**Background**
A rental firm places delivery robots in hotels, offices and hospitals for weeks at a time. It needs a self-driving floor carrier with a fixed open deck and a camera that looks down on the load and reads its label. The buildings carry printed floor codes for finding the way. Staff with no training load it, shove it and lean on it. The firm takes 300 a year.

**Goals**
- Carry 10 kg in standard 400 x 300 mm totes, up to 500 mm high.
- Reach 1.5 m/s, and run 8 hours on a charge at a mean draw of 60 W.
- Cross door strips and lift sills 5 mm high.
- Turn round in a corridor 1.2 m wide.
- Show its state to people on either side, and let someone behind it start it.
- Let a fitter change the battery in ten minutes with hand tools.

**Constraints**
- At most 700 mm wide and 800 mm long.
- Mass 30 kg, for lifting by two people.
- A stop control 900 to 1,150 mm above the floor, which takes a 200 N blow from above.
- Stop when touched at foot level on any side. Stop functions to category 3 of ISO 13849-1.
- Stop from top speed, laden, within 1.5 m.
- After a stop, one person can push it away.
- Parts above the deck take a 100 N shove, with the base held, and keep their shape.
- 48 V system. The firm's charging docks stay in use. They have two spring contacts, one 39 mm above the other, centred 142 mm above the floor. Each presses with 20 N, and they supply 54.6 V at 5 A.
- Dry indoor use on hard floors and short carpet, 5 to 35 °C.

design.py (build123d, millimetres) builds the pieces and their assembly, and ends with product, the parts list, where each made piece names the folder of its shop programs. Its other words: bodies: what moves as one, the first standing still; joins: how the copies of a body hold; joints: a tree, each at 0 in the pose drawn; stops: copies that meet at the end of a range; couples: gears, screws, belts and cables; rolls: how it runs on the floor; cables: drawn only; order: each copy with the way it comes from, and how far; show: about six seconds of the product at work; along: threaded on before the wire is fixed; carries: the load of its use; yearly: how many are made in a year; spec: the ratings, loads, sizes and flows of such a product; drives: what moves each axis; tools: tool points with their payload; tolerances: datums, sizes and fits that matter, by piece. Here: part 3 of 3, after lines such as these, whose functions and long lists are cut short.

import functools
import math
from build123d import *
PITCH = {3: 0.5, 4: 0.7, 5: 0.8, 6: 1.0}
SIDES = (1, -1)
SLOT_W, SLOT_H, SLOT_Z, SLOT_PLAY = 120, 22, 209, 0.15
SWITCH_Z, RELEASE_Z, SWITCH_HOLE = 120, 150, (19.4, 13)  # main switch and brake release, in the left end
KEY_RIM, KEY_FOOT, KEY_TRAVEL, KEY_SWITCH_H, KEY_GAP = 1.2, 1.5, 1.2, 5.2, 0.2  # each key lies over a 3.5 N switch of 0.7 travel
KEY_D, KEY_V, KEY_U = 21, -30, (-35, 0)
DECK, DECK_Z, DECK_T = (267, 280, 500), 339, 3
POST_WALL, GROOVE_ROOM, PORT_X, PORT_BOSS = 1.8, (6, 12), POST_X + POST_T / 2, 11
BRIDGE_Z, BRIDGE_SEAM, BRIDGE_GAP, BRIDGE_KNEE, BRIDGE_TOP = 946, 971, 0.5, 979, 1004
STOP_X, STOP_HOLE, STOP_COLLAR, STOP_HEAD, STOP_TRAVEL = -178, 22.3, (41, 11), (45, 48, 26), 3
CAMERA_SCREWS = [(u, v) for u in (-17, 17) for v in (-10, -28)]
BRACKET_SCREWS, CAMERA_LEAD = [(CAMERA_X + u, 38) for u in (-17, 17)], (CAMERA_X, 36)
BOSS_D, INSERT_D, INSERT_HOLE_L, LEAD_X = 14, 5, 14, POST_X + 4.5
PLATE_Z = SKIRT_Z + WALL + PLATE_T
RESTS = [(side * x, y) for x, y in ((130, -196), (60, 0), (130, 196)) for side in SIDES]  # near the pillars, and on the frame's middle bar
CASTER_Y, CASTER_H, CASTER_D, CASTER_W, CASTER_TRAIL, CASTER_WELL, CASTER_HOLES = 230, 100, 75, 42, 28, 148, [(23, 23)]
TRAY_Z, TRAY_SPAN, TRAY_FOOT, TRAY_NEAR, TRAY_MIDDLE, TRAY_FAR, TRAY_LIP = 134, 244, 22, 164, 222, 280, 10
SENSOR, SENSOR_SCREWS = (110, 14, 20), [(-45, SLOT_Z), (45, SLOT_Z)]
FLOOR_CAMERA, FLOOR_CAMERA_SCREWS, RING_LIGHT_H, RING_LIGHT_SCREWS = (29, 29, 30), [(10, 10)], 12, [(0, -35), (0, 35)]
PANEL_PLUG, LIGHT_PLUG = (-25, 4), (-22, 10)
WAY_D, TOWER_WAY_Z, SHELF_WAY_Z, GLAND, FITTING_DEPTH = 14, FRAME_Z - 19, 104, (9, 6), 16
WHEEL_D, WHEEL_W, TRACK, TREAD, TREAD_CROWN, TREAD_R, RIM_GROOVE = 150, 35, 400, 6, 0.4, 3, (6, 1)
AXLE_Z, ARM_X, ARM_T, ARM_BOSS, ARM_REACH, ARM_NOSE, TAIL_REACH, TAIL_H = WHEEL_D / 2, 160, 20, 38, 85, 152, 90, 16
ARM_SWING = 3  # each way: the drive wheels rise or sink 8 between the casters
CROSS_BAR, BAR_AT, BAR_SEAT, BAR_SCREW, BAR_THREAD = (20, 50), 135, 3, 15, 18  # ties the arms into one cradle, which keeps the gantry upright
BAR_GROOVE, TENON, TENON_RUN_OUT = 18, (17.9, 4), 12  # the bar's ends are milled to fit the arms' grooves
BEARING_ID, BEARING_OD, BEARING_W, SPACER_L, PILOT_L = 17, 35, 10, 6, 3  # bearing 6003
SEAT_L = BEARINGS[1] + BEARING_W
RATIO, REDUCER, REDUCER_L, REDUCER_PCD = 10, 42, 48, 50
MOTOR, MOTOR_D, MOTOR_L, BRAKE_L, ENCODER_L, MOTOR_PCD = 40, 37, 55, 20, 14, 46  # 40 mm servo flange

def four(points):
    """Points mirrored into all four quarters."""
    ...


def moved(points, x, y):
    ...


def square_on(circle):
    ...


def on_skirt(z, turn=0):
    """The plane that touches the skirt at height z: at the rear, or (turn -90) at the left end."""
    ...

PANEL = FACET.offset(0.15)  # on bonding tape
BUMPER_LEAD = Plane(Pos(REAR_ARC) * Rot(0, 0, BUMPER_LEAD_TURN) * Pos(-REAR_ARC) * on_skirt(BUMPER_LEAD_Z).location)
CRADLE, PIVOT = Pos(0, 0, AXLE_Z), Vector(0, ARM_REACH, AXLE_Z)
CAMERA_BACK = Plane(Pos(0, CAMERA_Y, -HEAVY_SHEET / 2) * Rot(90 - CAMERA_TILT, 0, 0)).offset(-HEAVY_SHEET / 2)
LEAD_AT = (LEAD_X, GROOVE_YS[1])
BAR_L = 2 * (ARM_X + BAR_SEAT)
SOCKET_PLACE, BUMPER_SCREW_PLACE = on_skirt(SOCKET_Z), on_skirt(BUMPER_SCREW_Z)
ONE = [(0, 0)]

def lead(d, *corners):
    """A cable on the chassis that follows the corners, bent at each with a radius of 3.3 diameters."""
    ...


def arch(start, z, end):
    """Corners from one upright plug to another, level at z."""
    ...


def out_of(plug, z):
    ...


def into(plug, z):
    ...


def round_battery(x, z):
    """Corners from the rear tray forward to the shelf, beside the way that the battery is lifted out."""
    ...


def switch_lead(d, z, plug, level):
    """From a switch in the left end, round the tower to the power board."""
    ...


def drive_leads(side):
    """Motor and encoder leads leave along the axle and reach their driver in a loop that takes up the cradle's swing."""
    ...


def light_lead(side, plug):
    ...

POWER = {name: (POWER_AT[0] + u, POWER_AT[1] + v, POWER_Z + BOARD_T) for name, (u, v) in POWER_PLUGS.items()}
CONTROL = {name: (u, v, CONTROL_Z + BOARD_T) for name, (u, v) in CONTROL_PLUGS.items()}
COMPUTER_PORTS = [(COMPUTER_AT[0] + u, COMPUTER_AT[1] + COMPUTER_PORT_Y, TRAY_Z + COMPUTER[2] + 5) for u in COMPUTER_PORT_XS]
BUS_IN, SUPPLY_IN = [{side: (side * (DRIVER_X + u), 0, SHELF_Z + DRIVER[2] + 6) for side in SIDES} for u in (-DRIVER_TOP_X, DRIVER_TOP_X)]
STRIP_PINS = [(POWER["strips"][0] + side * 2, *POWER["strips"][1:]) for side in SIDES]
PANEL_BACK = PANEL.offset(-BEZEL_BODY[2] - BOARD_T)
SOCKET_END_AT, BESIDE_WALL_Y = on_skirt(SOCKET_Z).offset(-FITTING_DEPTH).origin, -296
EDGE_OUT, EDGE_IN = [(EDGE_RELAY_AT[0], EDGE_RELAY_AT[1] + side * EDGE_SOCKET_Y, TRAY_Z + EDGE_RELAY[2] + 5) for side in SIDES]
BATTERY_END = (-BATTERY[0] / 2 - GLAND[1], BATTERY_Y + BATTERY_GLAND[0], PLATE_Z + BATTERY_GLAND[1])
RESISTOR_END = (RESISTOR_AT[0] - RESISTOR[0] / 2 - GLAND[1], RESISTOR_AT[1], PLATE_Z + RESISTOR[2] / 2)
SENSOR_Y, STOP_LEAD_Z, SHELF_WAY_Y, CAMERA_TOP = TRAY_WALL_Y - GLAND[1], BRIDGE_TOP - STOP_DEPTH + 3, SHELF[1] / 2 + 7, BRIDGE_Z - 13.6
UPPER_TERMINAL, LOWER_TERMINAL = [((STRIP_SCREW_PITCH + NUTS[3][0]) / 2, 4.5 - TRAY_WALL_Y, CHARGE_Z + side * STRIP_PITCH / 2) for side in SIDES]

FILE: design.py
# Rails: 48 V, 10 A from the battery through fuse F1. The drive rail, 48 V, 10 A, follows two DC relays in series, K3 and K1; relay K2 first
# charges it through a resistor. Their coils and the drivers' RUN line are fed through the edge relay, the brake release switch and the brake resistor's
# thermal switch; each contact of the stop button breaks one of the two coils. When RUN drops the drivers brake at 1.8 m/s2, and then the brakes fall in.
# That energy, 90 J at most, goes into the brake resistor, which a chopper switches on at 57.7 V. The chopper lives on the drive rail, and needs no 12 V.
# Should it stick on, the thermal switch takes the battery off the rail, and the rail will not precharge again.
# The controller reads the drive rail back, and finds a welded relay before each start. After a stop it waits for the start key.
# The safety edge has a front and a rear zone, each ended by 8.2 kohm; the edge relay takes a short or a break as a touch. A touch opens both drive relays
# and, by a second contact, takes the FORWARD or the REVERSE line from both drivers. The controller may then close relay K4, which feeds the coils from the zone
# that is free, until a timer drops it after 2.8 s: the robot backs off, and cannot drive toward the touch.
# The brake release switch puts 48 V, 0.3 A from the main switch on both drivers' release inputs and breaks the coils' feed, so that the robot can be pushed
# after a stop, a fault or the shut-off for a low battery, which keeps a tenth of the charge.
# Fuse F3 and the main switch feed the 40 W converter, 0.9 A; without its 12 V, 2.5 A no relay closes. The power key starts it
# and the controller holds it on, until the key is pressed again or the battery is low. 5 V, 1 A and 3.3 V, 0.2 A are made on the control board.
# Charging, 54.6 V, 5 A, comes from the strips or the socket, each through diodes of its own, and then through fuse F2: either is dead while
# the other charges. The controller reads each apart, and does not drive with the cable in.
# Each motor (3 A rated, 8 A peak), its brake and its encoder hang on that side's driver (5 A rated, 15 A peak, with brake output).
# The controller asks for 1.2 m/s2 at most, for 0.3 m/s in turns and in reverse, and for 0.15 m/s close to what an obstacle sensor sees:
# from there it stops in 10 mm, and the edge stands 17 proud of the shell.
# Drivers and obstacle sensors talk to the control board over CAN; both cameras hang on the computer's USB ports.
# No plug fits a socket of another rail. The leads through the posts are drawn in by their small plugs: the stop button's 7.5 x 3.5, the lights' 6 x 4.5.
# Plugs, cable ties, the strips' ring terminals between their two nuts, and the slack for lifting lid, shelf and cap are not drawn
CABLES = [
    lead(5.5, BATTERY_END, (-128, *BATTERY_END[1:]), (-128, BATTERY_END[1], 205), *into(POWER["battery"], 205)),  # battery, 2 x 1.5 mm2
    switch_lead(3, SWITCH_Z, POWER["switch"], 190), switch_lead(4, RELEASE_Z, POWER["release"], 205),  # main switch, 2 x 0.5 mm2; brake release, 4 x 0.25 mm2
    *[lead(5, *out_of(POWER[f"{hand} driver"], 182), *round_battery(side * 138, 182), *into(SUPPLY_IN[side], 182)) for hand, side in (("right", 1), ("left", -1))],  # drive rail and brake release, 3 x 1 mm2
    lead(5, RESISTOR_END, (152, *RESISTOR_END[1:]), (152, RESISTOR_END[1], 182), *into(POWER["resistor"], 182)),  # brake resistor and its thermal switch, 4 x 0.5 mm2
    *drive_leads(1), *drive_leads(-1),  # three phases of 0.75 mm2 and the brake's pair; the encoder's four pairs
    lead(3, *arch(CONTROL["left driver"], 166, BUS_IN[-1])), lead(3, *arch(CONTROL["right driver"], 166, BUS_IN[1])),  # CAN, and the RUN, FORWARD and REVERSE lines
    lead(5, *out_of(POWER["control"], 192), *round_battery(130, 192), *into(CONTROL["power"], 192)),  # 12 V, relay commands, the stop circuit's state, the power latch, levels of battery, drive rail and inlets
    lead(4, *out_of(POWER["computer"], 200), *round_battery(146, 200), *into(COMPUTER_PORTS[2], 200)), lead(3, *arch(CONTROL["computer"], 186, COMPUTER_PORTS[1])),  # computer: 12 V; serial link
    lead(5, PANEL_BACK.from_local_coords(PANEL_PLUG), PANEL_BACK.offset(-30).from_local_coords(PANEL_PLUG), *round_battery(-126, 230), *into(CONTROL["panel"], 230)),  # screen, keys and lamps
    lead(3, (0, -SENSOR_Y, SLOT_Z), (0, -TRAY_FAR, SLOT_Z), *round_battery(124, SLOT_Z), *into(CONTROL["rear sensor"], SLOT_Z)),  # rear obstacle sensor
    lead(3, (0, SENSOR_Y, SLOT_Z), (0, TRAY_NEAR, SLOT_Z), *into(CONTROL["front sensor"], SLOT_Z)),  # front obstacle sensor
    lead(4, (2, FLOOR_CAMERA[0] / 2, SHELF_WAY_Z), (2, SHELF_WAY_Y, SHELF_WAY_Z), (2, SHELF_WAY_Y, 193), *into(COMPUTER_PORTS[0], 193)),  # floor camera
    lead(3, (-4, 25, PLATE_Z + RING_LIGHT_H), (-4, 25, SHELF_WAY_Z), (-4, SHELF_WAY_Y, SHELF_WAY_Z), (-4, SHELF_WAY_Y, 150), *into(CONTROL["ring light"], 150)),  # ring light
    light_lead(1, CONTROL["right light"]), light_lead(-1, CONTROL["left light"]),  # end lights, up the middle of each post
    lead(4, *out_of(POWER["stop"], 216), (-146, -TRAY_NEAR, 216), (-146, 2, TOWER_WAY_Z), (-PORT_X, 2, TOWER_WAY_Z), (-PORT_X, 2, STOP_LEAD_Z), (STOP_X - 6, 0, STOP_LEAD_Z)),  # stop button
    lead(4, BUMPER_LEAD.origin, BUMPER_LEAD.offset(-22).origin, (-76, BESIDE_WALL_Y, 60), (-76, BESIDE_WALL_Y, 194), *into(EDGE_IN, 194)),  # safety edge, a pair to each zone
    lead(4, *arch(EDGE_OUT, 197, POWER["edge relay"])),  # edge relay: 12 V, the coils' feed, FORWARD and REVERSE
    lead(4, *out_of(COMPUTER_PORTS[3], TOWER_WAY_Z), (150, LEAD_AT[1], TOWER_WAY_Z), (*LEAD_AT, TOWER_WAY_Z), (*LEAD_AT, BRIDGE_Z - 16),
         (LEAD_X - 25, LEAD_AT[1], BRIDGE_Z + 9), (150, LEAD_AT[1], BRIDGE_Z + 9), *into((*CAMERA_LEAD, CAMERA_TOP), BRIDGE_Z + 20)),  # bridge camera, up a groove of the right post
    lead(3, *out_of(STRIP_PINS[0], 186), (54, BESIDE_WALL_Y, 186), (54, *UPPER_TERMINAL[1:]), UPPER_TERMINAL),  # upper strip, 1 mm2
    lead(3, *out_of(STRIP_PINS[1], 178), (90, BESIDE_WALL_Y, 178), (90, *LOWER_TERMINAL[1:]), LOWER_TERMINAL),  # lower strip, 1 mm2
    lead(4, SOCKET_END_AT, (0, BESIDE_WALL_Y - 6, SOCKET_END_AT.Z), (72, BESIDE_WALL_Y, SOCKET_END_AT.Z), (72, BESIDE_WALL_Y, 176), *into(POWER["socket"], 176)),  # charging socket
]


# ---------------------------------------------------------------- Product
# Screws that the drives and the floor shake carry a dry, pre-applied thread lock.
LOCKED = [f"{piece} screw" for piece in "Skid Caster Bracket Block Rod Cap Reducer Motor Wheel Foot Tray Battery Pillar Lid Post Beam Bar Guard Tongue".split()]


def full(piece):
    return piece + " with thread lock" * (piece in LOCKED)


def named(piece, count, first=1):
    return [f"{full(piece)}-{k}" for k in range(first, first + count)]


def share(k, **counts):
    """The copies that belong to the k-th of two like groups, given how many each group has."""
    return [name for piece, count in counts.items() for name in named(piece.replace("_", " "), count, k * count + 1)]


def made(material, finish, folder=None):
    return {"material": material, "finish": finish, "folder": folder}


def bought(name, grams=None, finish=None, threads=(), **more):
    given = {"bought": name, "grams": grams, "finish": finish, "threads": list(threads), **more}
    return {word: value for word, value in given.items() if value}


def threads(points, d, start, end, male=False, pitch=None):
    return [{"male": male, "d": d, "pitch": pitch or PITCH[d], "from": [u, v, start], "to": [u, v, end]} for u, v in points]


def put(names, way, travel):
    return {"put": [names] if isinstance(names, str) else names, "from": [round(v, 4) for v in way], "travel": travel}


def group(name, steps, way, travel):
    return [{"group": name, "steps": steps}, put("@" + name, way, travel)]


def first(*names):
    return {"put": list(names)}


RED, BLACK, ALU, SHEET_ALU, STEEL, FRAME_STEEL = "#b92016 plastic", "#1c1c1e plastic", "aluminium 6061-T6", "aluminium 5052-H32", "steel DC01", "mild steel S235"
SERVO = "brushless servo motor 48 V 100 W, 0.32 N m at 3000 rpm, with 0.35 N m brake and 2500-line encoder"
GEARBOX = "planetary reducer 42 mm, 10:1, 9 N m rated, 18 N m peak"
CASTER = "twin-wheel swivel caster 75 mm, 60 kg"
STOP = "emergency stop button 22 mm, short body 18 deep, two break contacts, 24 V 2 A, with socket"
PC = "embedded vision computer 12 V 10 W with Wi-Fi antenna and gyroscope"

PIECES = {
    "Shell": made("ABS", RED), "Skirt": made("ABS", BLACK),
    "Sensor window": made("acrylic", "#101014 plastic"), "Bezel": made("PA12", "#121214 plastic"), "Level window": made("acrylic", "#9a9a9a plastic"),
    "Start key": made("silicone", "#7d7d7d plastic", "key"), "Power key": made("silicone", "#ff6a4a plastic", "key"),
    "Charge block": made("ABS V0", BLACK), "Charge strip": made("copper", "copper"), "Warning label": made("PET", "#e3c33c plastic"),
    "Deck": made(SHEET_ALU, "#46505c paint"), "Post": made("aluminium 6063-T6", "#17191e paint"), "Post pad": made(SHEET_ALU, "aluminium"),
    "Driver shelf": made(SHEET_ALU, "aluminium"), "Beam": made(SHEET_ALU, "aluminium"), "Bridge tray": made("ABS", RED), "Bridge cap": made("ABS", RED),
    "Cap boss": made("ABS", BLACK), "Light lens": made("acrylic", "#b4b4a4 plastic"), "Camera bracket": made(FRAME_STEEL, "dark grey paint"),
    "Base plate": made(SHEET_ALU, "aluminium"), "Caster tongue": made(SHEET_ALU, "aluminium"), "Skid": made("acetal (POM)", BLACK), "Pillar": made(ALU, "aluminium"), "Shelf pillar": made(ALU, "aluminium"),
    "Wheel washer": made(STEEL, "zinc steel"), "Stop washer": made(STEEL, "zinc steel", "wheel_washer"),
    "Caster bracket": made(FRAME_STEEL, "zinc steel"), **{name: made(SHEET_ALU, "aluminium") for name in ("Tray", "Tower", "Top frame", "Wheel guard")},
    **{name: made("FR4", "green plastic") for name in ("Power board", "Control board", "Panel board", "Light board")},
    **{name: made(ALU, "aluminium") for name in ("Swing arm", "Cross bar", "Pivot block", "Wheel hub")},
    **{name: made("free-cutting steel 11SMnPb30", "zinc steel") for name in ("Inner spacer", "Outer spacer", "Guide rod")},
    "Stub axle": made("steel C45", "steel"), "Pivot pin": made("steel C45", "steel"), "Tyre": made("TPU", "#34363a plastic"),
    "Buffer": made("rubber NBR", "black rubber"), "Bump stop": made("rubber NBR", "black rubber", "buffer"),
    "Bumper": bought("self-adhesive pressure-sensitive safety edge 32 x 24, 2050 long, two zones with 8.2 kohm end resistors", 850, "black rubber", material="rubber EPDM"),

    "Edge relay": bought("safety edge relay 12 V 1.5 W, category 3, two 8.2 kohm inputs, each with two force-guided outputs of 2 A", 130, "#d9b420 plastic"),
    "Brake resistor": bought("brake resistor 18 ohm 50 W in an aluminium housing, with thermal switch that opens at 90 C", 40, "aluminium"),
    "Wave washer": bought("wave spring washer for a 35 mm bearing, 3.2 free, 90 N at 2", 1, "steel", material="spring steel", flexible=True),
    "Motor stator": bought(SERVO, 380, "black paint"), "Motor rotor": bought(SERVO, 130, "steel"),
    "Motor brake": bought(SERVO, 150, "dark grey paint"), "Motor encoder": bought(SERVO, 40, "black plastic"),
    "Reducer housing": bought(GEARBOX, 270, "aluminium", threads(square_on(REDUCER_PCD), 4, 0, -12) + threads(square_on(MOTOR_PCD), 4, -REDUCER_L, 10 - REDUCER_L)),
    "Reducer output": bought(GEARBOX, 100, "steel"), "Reducer input": bought(GEARBOX, 40, "steel"),
    "Bearing outer ring": bought("BEARING 6003"), "Bearing inner ring": bought("BEARING 6003"),
    "Pivot bush": bought("flanged sintered bronze bush 10 x 14 x 8", 7, "brass", material="sintered bronze"),
    "Wheel key": bought("parallel key DIN 6885 A 5 x 5 x 12", 2, "steel", material="steel C45"),
    "Caster plate": bought(CASTER, 130, "zinc steel"), "Caster fork": bought(CASTER, 160, "zinc steel"), "Caster wheel": bought(CASTER, 170, "grey rubber"),
    "Battery": bought("lithium-ion battery pack 48 V 12 Ah with protection board, thermistor and mounting ears", 4400, "#2a5caa plastic"),
    "Motor driver": bought("servo driver 48 V, 5 A rated, 15 A peak, CAN, with quick-stop and two limit inputs, brake output and 48 V brake release input", 260, "dark grey paint"),
    "Computer": bought(PC, 380, "dark grey paint"), "Antenna": bought(PC, 10, "black plastic"),
    "Obstacle sensor": bought("time-of-flight obstacle sensor 12 V 1 W", 50, "black plastic", threads(moved(SENSOR_SCREWS, 0, -SLOT_Z), 4, 0, 10)),
    "Floor camera": bought("floor-code camera 29 mm, USB 5 V 2 W, with lens", 90, "black paint", threads(four(FLOOR_CAMERA_SCREWS), 3, 0, -6)),
    "Ring light": bought("LED ring light 12 V 2 W", 60, "black paint"),
    "Bridge camera": bought("camera with illuminator, USB 5 V 2 W", 100, "#1a1a1a paint", threads(CAMERA_SCREWS, 3, 0, -6)),
    "Screen": bought("TFT display 4.3 inch, serial, 5 V 1 W", 60, "#dfe9fb plastic"),
    "Stop button body": bought(STOP, 40, "#d9a020 plastic", threads(ONE, 22, 0, -12, True, 1)), "Stop button head": bought(STOP, 12, "#d8232a plastic"),
    "Stop button nut": bought(STOP, 3, "black plastic", threads(ONE, 22, 0, -4, False, 1)),
    "Service socket": bought("flanged charging socket 60 V 5 A", 15, "#202022 plastic"), "Main switch": bought("snap-in rocker switch 60 V DC 2 A", 8, "black plastic"),
    "Brake release switch": bought("snap-in rocker switch 60 V DC 2 A, one make and one break contact", 9, "black plastic"),
    **{name: bought("ISO7380 M3x6") for name in ("Control board screw", "Power board screw", "Light board screw")},
    **{name: bought("ISO7380 M3x10") for name in ("Socket screw", "Ring light screw")},
    **{name: bought("ISO7380 M4x8") for name in ("Driver screw", "Edge relay screw", "Computer screw")},
    **{name: bought("ISO7380 M4x10") for name in ("Skirt screw", "Shell screw", "Sensor screw")}, "Camera bracket screw": bought("ISO7380 M4x12"),
    **{name: bought("ISO7380 M4x16") for name in ("Bumper screw", "Charge block screw")},
    **{name: bought("ISO7380 M5x10") for name in ("Caster screw", "Bracket screw", "Battery screw", "Guard screw", "Tray screw", "Skid screw")},
    **{name: bought("ISO7380 M6x16") for name in ("Block screw", "Foot screw", "Shelf screw", "Pillar screw", "Beam screw", "Wheel screw", "Lid screw", "Rod screw", "Cap screw")},
    **{name: bought("ISO7380 M3x8") for name in ("Floor camera screw", "Bridge camera screw", "Resistor screw")}, **{name: bought("ISO4762 M6x25") for name in ("Post screw", "Bar screw")},
    "Reducer screw": bought("ISO4762 M4x30"), "Motor screw": bought("ISO4762 M4x12"), "Cover screw": bought("ISO4762 M4x16"), "Tongue screw": bought("ISO4762 M6x20"),
    "Terminal screw": bought("ISO10642 M3x40"), "Panel screw": bought("TAPPING 2.9x8"), "Panel bolt": bought("ISO7380 M3x20"),
    **{name: bought("ISO10511 M3") for name in ("Terminal lock nut", "Socket nut", "Panel nut")}, "Bumper nut": bought("ISO10511 M4"),
    "Terminal nut": bought("ISO4032 M3"), "Terminal washer": bought("ISO7089 M3"), "Terminal sleeve": bought("brass spacer tube 3.2 x 5 x 28", 2.7, "brass", material="brass C360"),
    **{f"{name} sleeve": bought(f"steel compression limiter M4 x {size}", grams, "zinc steel", material="steel DC01")
       for name, size, grams in (("Skirt", "3, flanged", 0.6), ("Shell", "3, flanged", 0.6), ("Cover", "2.5, flanged", 0.55), ("Camera bracket", "2.5", 0.24))},
    **{f"{name} nut": bought("CLINCH M4") for name in ("Camera bracket", "Shell", "Driver", "Computer", "Edge relay")},
    "Caster nut": bought("CLINCH M5"), "Tower nut": bought("CLINCH M6"), "Boss insert": bought("INSERT M4x8"),
    **{name: bought("STANDOFF M3x10") for name in ("Control standoff", "Power standoff", "Light standoff")},
    "Pivot clip": bought("DIN6799 8"), "Deck rest": bought("FOOT 20x6"), "Deck magnet": bought("MAGNET 8x5"),
    "Magnet strike": bought("self-adhesive steel disc 16 x 1", 1.6, "zinc steel", material="steel DC01"),
    "Wire saddle": bought("snap-in nylon wire saddle 28 x 26", 1, "black plastic", material="PA6"),
    "Groove cover": bought("soft cover strip for a 7 mm groove, 585 long", 8, "#17191e plastic", material="TPE"),
    "Grommet": bought("push-in rubber grommet for a 14 mm hole in 3 mm sheet", 1, "black rubber", material="rubber EPDM"),
    **{f"{name} bush": bought(f"push-in nylon cable bush {size}", 0.5, "black plastic", material="PA6") for name, size in (("Post", "12 x 13"), ("Lead", "28 x 10 x 4, oblong"), ("Camera", "20 x 10 x 8.5, oblong"), ("Bumper", "8 x 3, with strain relief"))},
}
PIECES = {full(name): piece for name, piece in PIECES.items()}
for name, piece in PIECES.items():
    if "folder" in piece:
        piece["folder"] = piece["folder"] or name.lower().replace(" ", "_")

ABOVE, BENEATH, FRONT, REAR = (0, 0, 1), (0, 0, -1), (0, 1, 0), (0, -1, 0)
HANDS, ENDS = ("right", "left"), ("front", "rear")
BODIES = {"chassis": [], "cradle": ["Cross bar-1", "Caster tongue-1", "Caster plate-1", *named("Tongue screw", 4), *named("Caster screw", 4)]}
STOPS, COUPLES, DRIVES, JOINS = [], [], [], []
JOINTS = [{"name": "cradle", "type": "hinge", "on": "chassis", "moves": "cradle", "at": list(PIVOT), "axis": [-1, 0, 0], "range": [-ARM_SWING, ARM_SWING], "holds_by": "load"}]
for k, (hand, side) in enumerate(zip(HANDS, SIDES)):
    wheel, rotor, n = f"{hand} wheel", f"{hand} rotor", k + 1
    BODIES["cradle"] += share(k, Swing_arm=1, Bar_screw=2, Pivot_bush=2, Bearing_outer_ring=2, Outer_spacer=1, Wave_washer=1)
    BODIES["cradle"] += share(k, Reducer_housing=1, Reducer_screw=4, Motor_stator=1, Motor_brake=1, Motor_encoder=1, Motor_screw=4)
    BODIES[wheel] = share(k, Wheel_hub=1, Tyre=1, Stub_axle=1, Bearing_inner_ring=2, Inner_spacer=2, Wheel_key=1, Wheel_washer=1, Wheel_screw=1, Reducer_output=1)
    BODIES[rotor] = share(k, Motor_rotor=1, Reducer_input=1)
    JOINTS += [
        {"name": wheel, "type": "hinge", "on": "cradle", "moves": wheel, "at": [side * TRACK / 2, 0, AXLE_Z], "axis": [-1, 0, 0]},
        {"name": rotor, "type": "hinge", "on": "cradle", "moves": rotor, "at": [side * (ARM_X - REDUCER_L), 0, AXLE_Z], "axis": [-1, 0, 0]},
    ]
    STOPS += [{"joint": "cradle", "at": ARM_SWING, "between": [f"Swing arm-{n}", f"Bump stop-{n}"]}, {"joint": "cradle", "at": -ARM_SWING, "between": [f"Swing arm-{n}", f"Buffer-{n}"]}]
    COUPLES.append({"follows": rotor, "drive": wheel, "ratio": RATIO, "between": [f"Reducer input-{n}", f"Reducer output-{n}"], "unit": True})
    DRIVES.append({"joint": wheel, "by": [f"Motor stator-{n}", f"Motor rotor-{n}"], "rated": 3, "peak": 8, "speed": 1530, "brake": True})
    JOINS += [[bush, f"Swing arm-{n}", "press"] for bush in share(k, Pivot_bush=2)]
    JOINS += [[nut, f"Tower-{n}", "press"] for nut in share(k, Tower_nut=2)]
    JOINS += [[f"Tyre-{n}", f"Wheel hub-{n}", "overmould"], [f"Pivot clip-{n}", f"Pivot pin-{n}", "snap"], [f"Wire saddle-{n}", "Top frame-1", "snap"], [f"Grommet-{n}", f"Tower-{n}", "snap"]]
    JOINS += [[f"Reducer input-{n}", f"Motor rotor-{n}", "press"]]  # the reducer's own clamping collar grips the motor's shaft
    JOINS += [[f"Sensor window-{n}", "Shell-1", "glue"], [f"Light lens-{n}", "Bridge tray-1", "glue"], [f"Buffer-{n}", f"Guide rod-{n}", "glue"], [f"Bump stop-{n}", f"Stop washer-{n}", "glue"]]
for k, (end, side, carrier) in enumerate(zip(ENDS, SIDES, ("cradle", "chassis"))):
    swivel, wheel = f"{end} swivel", f"{end} caster wheel"
    BODIES[swivel], BODIES[wheel] = share(k, Caster_fork=1), share(k, Caster_wheel=1)
    JOINTS += [
        {"name": swivel, "type": "hinge", "on": carrier, "moves": swivel, "at": [0, side * CASTER_Y, CASTER_H], "axis": [0, 0, 1]},
        {"name": wheel, "type": "hinge", "on": swivel, "moves": wheel, "at": [0, side * CASTER_Y - CASTER_TRAIL, CASTER_D / 2], "axis": [-1, 0, 0]},
    ]
for key, u in zip(("Start key", "Power key"), KEY_U):
    BODIES[key.lower()] = [f"{key}-1"]
    place, inward = PANEL.from_local_coords((u, KEY_V)), -PANEL.z_dir
    JOINTS.append({"name": key.lower(), "type": "slide", "on": "chassis", "moves": key.lower(), "at": list(place), "axis": list(inward), "range": [0, KEY_TRAVEL], "holds_by": "hand"})
    STOPS += [{"joint": key.lower(), "at": end, "between": [f"{key}-1", other]} for end, other in ((0, "Bezel-1"), (KEY_TRAVEL, "Panel board-1"))]
BODIES["stop button"] = ["Stop button head-1"]
JOINTS.append({
    "name": "stop button", "type": "slide", "on": "chassis", "moves": "stop button", "at": [STOP_X, 0, BRIDGE_TOP], "axis": list(BENEATH), "range": [0, STOP_TRAVEL],
    "holds_by": ["Stop button head-1", "Stop button body-1"],
})
CLINCHED = [("Control standoff", 4, "Driver shelf-1"), ("Driver nut", 4, "Driver shelf-1"), ("Computer nut", 4, "Tray-1"), ("Power standoff", 4, "Tray-2"), ("Edge relay nut", 2, "Tray-2"),
            ("Caster nut", 4, "Caster bracket-1"), ("Shell nut", 8, "Top frame-1"), ("Light standoff", 4, "Beam-1"), ("Camera bracket nut", 2, "Camera bracket-1")]
JOINS += [[copy, sheet, "press"] for piece, count, sheet in CLINCHED for copy in named(piece, count)]
JOINS += [[f"Boss insert-{n}", f"Cap boss-{n}", "press"] for n in range(1, 5)]  # knurled, and melted in with a hot tip
JOINS += [[boss, "Bridge cap-1", "glue"] for boss in named("Cap boss", 6)]
JOINS += [[copy, "Deck-1", "glue"] for copy in named("Deck rest", len(RESTS)) + named("Deck magnet", 4)]
JOINS += [join for n in range(1, 5) for join in ([f"Deck magnet-{n}", f"Magnet strike-{n}", "magnet"], [f"Magnet strike-{n}", "Top frame-1", "glue"])]
JOINS += [["Bumper-1", "Skirt-1", "glue"], ["Main switch-1", "Skirt-1", "snap"], ["Brake release switch-1", "Skirt-1", "snap"], ["Bezel-1", "Shell-1", "glue"], ["Level window-1", "Bezel-1", "glue"],
          ["Warning label-1", "Charge block-1", "glue"], ["Screen-1", "Panel board-1", "solder"], ["Groove cover-1", "Post-1", "snap"]]
# The cable bushes grip by barbed ribs, which are not drawn
JOINS += [[bush, sheet, "press"] for bush, sheet in zip([*named("Post bush", 4), "Lead bush-1", "Camera bush-1"], ("Post pad-1", "Post pad-2", "Beam-1", "Beam-1", "Top frame-1", "Beam-1"))]
JOINS += [["Bumper bush-1", "Skirt-1", "press"]]


def drive_module(k):
    """Builds one drive module on the bench, screws it to the cross bar, and pins its block on."""
    n, out, inward = k + 1, (SIDES[k], 0, 0), (-SIDES[k], 0, 0)
    near, far = 2 * k + 1, 2 * k + 2
    steps = [
        first(f"Swing arm-{n}"), put(f"Pivot bush-{near}", inward, 20), put(f"Pivot bush-{far}", out, 20),
        put([f"Bearing outer ring-{far}", f"Bearing inner ring-{far}"], inward, 45), put(f"Inner spacer-{near}", inward, 35),
        put([f"Bearing outer ring-{near}", f"Bearing inner ring-{near}"], inward, 30), put(f"Stub axle-{n}", inward, 65), put(f"Wave washer-{n}", inward, 20), put(f"Outer spacer-{n}", inward, 20),
        put(share(k, Reducer_housing=1, Reducer_output=1, Reducer_input=1), inward, 40), put(share(k, Reducer_screw=4), out, 45),
        put(share(k, Motor_stator=1, Motor_rotor=1, Motor_brake=1, Motor_encoder=1), inward, 35), put(share(k, Motor_screw=4), inward, 20),
    ]
    return [
        *group(f"{HANDS[k]} drive", steps, out, 20), put(share(k, Bar_screw=2), out, 35),
        put(f"Inner spacer-{far}", out, 30), put(f"Wheel key-{n}", (0, 0, SIDES[k]), 15),
        *group(f"{HANDS[k]} wheel", [first(f"Wheel hub-{n}"), {"put": [f"Tyre-{n}"], "in_place": "poured"}], out, 45),  # the tyre is injected round its hub
        put(f"Wheel washer-{n}", out, 15), put(share(k, Wheel_screw=1), out, 25),
        put(f"Pivot pin-{n}", out, 60), put(f"Pivot block-{n}", inward, 35), put(f"Pivot clip-{n}", ABOVE, 25),
    ]


def bump_stop(k):
    return group(f"{HANDS[k]} bump stop", [first(f"Stop washer-{k + 1}"), put(f"Bump stop-{k + 1}", BENEATH, 10)], ABOVE, 20)


def caster(k):
    return [put(share(k, Caster_plate=1, Caster_fork=1, Caster_wheel=1), BENEATH, 60), put(share(k, Caster_screw=4), BENEATH, 15)]


def tray_unit(k, steps):
    ways = (FRONT, REAR)
    sensor = [put(f"Obstacle sensor-{k + 1}", ways[k], 20), put(share(k, Sensor_screw=2), ways[1 - k], 15)]
    return [*group(f"{ENDS[k]} tray", [first(f"Tray-{k + 1}"), *steps, *sensor], ABOVE, 170), put(share(k, Tray_screw=4), ABOVE, 15)]


OUT_OF_PANEL, OUT_OF_SKIRT, BEHIND_CAMERA = PANEL.z_dir, SOCKET_PLACE.z_dir, CAMERA_BACK.z_dir
ORDER = [
    first("Base plate-1"), put(named("Skid", 4), BENEATH, 20), put(named("Skid screw", 4), BENEATH, 25),
    *group("skirt", [first("Skirt-1"), put("Bumper-1", BENEATH, 60), put("Bumper screw-1", OUT_OF_SKIRT, 35), put("Bumper nut-1", -OUT_OF_SKIRT, 12),
                     put("Bumper bush-1", -BUMPER_LEAD.z_dir, 10)], BENEATH, 190),
    put(named("Skirt sleeve", 12), BENEATH, 8), put(named("Skirt screw", 12), BENEATH, 15), put(["Main switch-1", "Brake release switch-1"], on_skirt(SWITCH_Z, -90).z_dir, 25),
    put("Service socket-1", OUT_OF_SKIRT, 25), put(named("Socket screw", 2), OUT_OF_SKIRT, 15), put(named("Socket nut", 2), -OUT_OF_SKIRT, 12),
    put("Ring light-1", ABOVE, 20), put(named("Ring light screw", 2), ABOVE, 15),
    put("Brake resistor-1", ABOVE, 20), put(named("Resistor screw", 2), ABOVE, 15),
    put(named("Guide rod", 2), ABOVE, 20), put(named("Rod screw", 2), BENEATH, 20), put(named("Buffer", 2), ABOVE, 55),
    *group("cradle", [
        first("Cross bar-1"), *drive_module(0), *drive_module(1), *group("front caster", [first("Caster tongue-1"), *caster(0)], ABOVE, 110), put(named("Tongue screw", 4), ABOVE, 25),
    ], ABOVE, 200), put(named("Block screw", 4), BENEATH, 25), *bump_stop(0), *bump_stop(1), put(named("Cap screw", 2), ABOVE, 20),
    put(named("Wheel guard", 2), ABOVE, 140), put(named("Guard screw", 4), ABOVE, 15),
    *group("rear caster", [first("Caster bracket-1"), put(named("Caster nut", 4), ABOVE, 10), *caster(1)], ABOVE, 190), put(named("Bracket screw", 4), ABOVE, 15),
    put(named("Shelf pillar", 4), ABOVE, 20), put(named("Foot screw", 4), BENEATH, 20),
    *tray_unit(0, [put(named("Computer nut", 4), BENEATH, 8)]),
    *tray_unit(1, [put(named("Power standoff", 4), BENEATH, 15), put(named("Edge relay nut", 2), BENEATH, 8)]),
    *group("contacts", [
        first("Charge block-1"), put(named("Terminal sleeve", 4), REAR, 35), put(named("Charge strip", 2), REAR, 10), put(named("Terminal screw", 4), REAR, 45),
        *[put(named(f"Terminal {piece}", 4), FRONT, 12) for piece in ("washer", "nut", "lock nut")], put("Warning label-1", REAR, 5),
    ], REAR, 50), put(named("Charge block screw", 2), FRONT, 20),
    *group("shelf", [
        first("Driver shelf-1"), put(named("Driver nut", 4), BENEATH, 8), put(named("Control standoff", 4), BENEATH, 15), put("Floor camera-1", BENEATH, 20), put(named("Floor camera screw", 4), ABOVE, 12),
        put(named("Motor driver", 2), ABOVE, 20), put(named("Driver screw", 4), ABOVE, 15), put("Control board-1", ABOVE, 30), put(named("Control board screw", 4), ABOVE, 12),
    ], ABOVE, 110), put(named("Shelf screw", 4), ABOVE, 20),
    put("Power board-1", ABOVE, 50), put(named("Power board screw", 4), ABOVE, 12), put("Edge relay-1", ABOVE, 60), put(named("Edge relay screw", 2), ABOVE, 15),
    put(["Computer-1", "Antenna-1"], ABOVE, 60), put(named("Computer screw", 4), ABOVE, 15),
    *group("lid", [
        first("Top frame-1"), put(named("Shell nut", 8), BENEATH, 8), put(named("Wire saddle", 2), BENEATH, 10), put("Lead bush-1", ABOVE, 8), put(named("Magnet strike", 4), ABOVE, 5),
        put(named("Pillar", 4), BENEATH, 20), put(named("Pillar screw", 4), ABOVE, 20),
        *group("shell", [
            first("Shell-1"), put("Sensor window-1", FRONT, 15), put("Sensor window-2", REAR, 15),
            *group("panel", [
                first("Bezel-1"), put("Level window-1", OUT_OF_PANEL, 12), put(["Screen-1", "Start key-1", "Power key-1"], -OUT_OF_PANEL, 15),
                put("Panel board-1", -OUT_OF_PANEL, 10), put(named("Panel screw", 2), -OUT_OF_PANEL, 12),
                put(named("Panel bolt", 2), OUT_OF_PANEL, 20), put(named("Panel nut", 2), -OUT_OF_PANEL, 10),
            ], OUT_OF_PANEL, 30),
        ], ABOVE, 160), put(named("Shell sleeve", 8), ABOVE, 8), put(named("Shell screw", 8), ABOVE, 15),
        put(named("Post pad", 2), ABOVE, 15), put(named("Post bush", 2), ABOVE, 15), put(named("Post", 2), ABOVE, 20),
        *[step for k in range(2) for step in group(f"{HANDS[k]} tower", [first(f"Tower-{k + 1}"), put(share(k, Tower_nut=2), ABOVE, 10), put(f"Grommet-{k + 1}", (-SIDES[k], 0, 0), 8)], BENEATH, 310)],
        put(named("Post screw", 8), BENEATH, 35),
    ], ABOVE, 220), put(named("Lid screw", 8), BENEATH, 20), put("Groove cover-1", (-1, 0, 0), 8),
    put("Battery-1", ABOVE, 320), put(named("Battery screw", 4), ABOVE, 120),
    *group("deck", [first("Deck-1"), put(named("Deck rest", len(RESTS)) + named("Deck magnet", 4), BENEATH, 10)], ABOVE, 630),
    *group("bridge", [
        first("Beam-1"), put(named("Light standoff", 4), BENEATH, 15),
        *group("bridge tray", [first("Bridge tray-1"), put(named("Light lens", 2), ABOVE, 20)], BENEATH, 30), put(named("Camera bracket sleeve", 2), BENEATH, 8),
        *group("camera", [first("Camera bracket-1"), put(named("Camera bracket nut", 2), BENEATH, 5), put("Bridge camera-1", -BEHIND_CAMERA, 40), put(named("Bridge camera screw", 4), BEHIND_CAMERA, 12)], BENEATH, 20),
        put(named("Camera bracket screw", 2), ABOVE, 15), put("Camera bush-1", ABOVE, 12),
    ], ABOVE, 40), put(named("Beam screw", 8), ABOVE, 25), put(named("Post bush", 2, 3), ABOVE, 20),
    put(named("Light board", 2), ABOVE, 20), put(named("Light board screw", 4), ABOVE, 12),
    *group("cap", [
        first("Bridge cap-1"), *[step for n in range(1, 5) for step in group(f"boss {n}", [first(f"Cap boss-{n}"), put(f"Boss insert-{n}", BENEATH, 12)], BENEATH, 20)],
        put(named("Cap boss", 2, 5), BENEATH, 20), put(["Stop button body-1", "Stop button head-1"], ABOVE, 30), put("Stop button nut-1", BENEATH, 25),
    ], ABOVE, 60), put(named("Cover sleeve", 4), BENEATH, 8), put(named("Cover screw", 4), BENEATH, 20),
]

PAYLOAD_KG = 10
product = {
    "name": "Autonomous mobile delivery robot",
    "yearly": 300,
    "pieces": PIECES,
    "bodies": BODIES,
    "joins": JOINS,
    "joints": JOINTS,
    "stops": STOPS,
    "couples": COUPLES,
    "drives": DRIVES,
    "rolls": {"along": [0, 1, 0], "wheels": [[f"{hand} wheel", f"Tyre-{k + 1}"] for k, hand in enumerate(HANDS)] + [[f"{end} caster wheel", f"Caster wheel-{k + 1}"] for k, end in enumerate(ENDS)]},
    "tools": [{"on": "Deck-1", "at": [0, 0, DECK_Z], "payload_kg": PAYLOAD_KG}],
    "carries": [{"on": ["Deck-1"], "newtons": 10 * PAYLOAD_KG}],
    "cables": CABLES,
    "order": ORDER,
    "tolerances": {
        "Swing arm": {"features": [{"at": [0, BEARING_OD / 2, SEAT_L / 2], "size": "H7"}, {"at": [0, ARM_REACH, ARM_T / 2], "size": "H7"},
                                   *[{"at": [0, BAR_AT + side * BAR_GROOVE / 2, BAR_SEAT / 2], "place": 0.02} for side in SIDES]]},
        "Cross bar": {"features": [{"at": [end * (BAR_L - TENON[1]) / 2, side * TENON[0] / 2, 0], "place": 0.03} for end in SIDES for side in SIDES]},
        "Stub axle": {"features": [{"at": [0, BEARING_ID / 2, SEAT_L / 2], "size": [0, 0.012]}]},  # k6, whose lower limit is 0.001 over
    },
    "show": [
        {"move": {"start key": KEY_TRAVEL}, "seconds": 0.2}, {"move": {"start key": 0}, "seconds": 0.2}, {"light": True, "seconds": 0.3}, {"move": {"roll": 700}, "seconds": 2},
        {"move": {"front swivel": 180, "rear swivel": -180}, "seconds": 1}, {"move": {"roll": 0}, "seconds": 2.5},
    ],
    "spec": {"grams": 30000, "volts": 48, "watts": 60, "run_hours": 8},
}
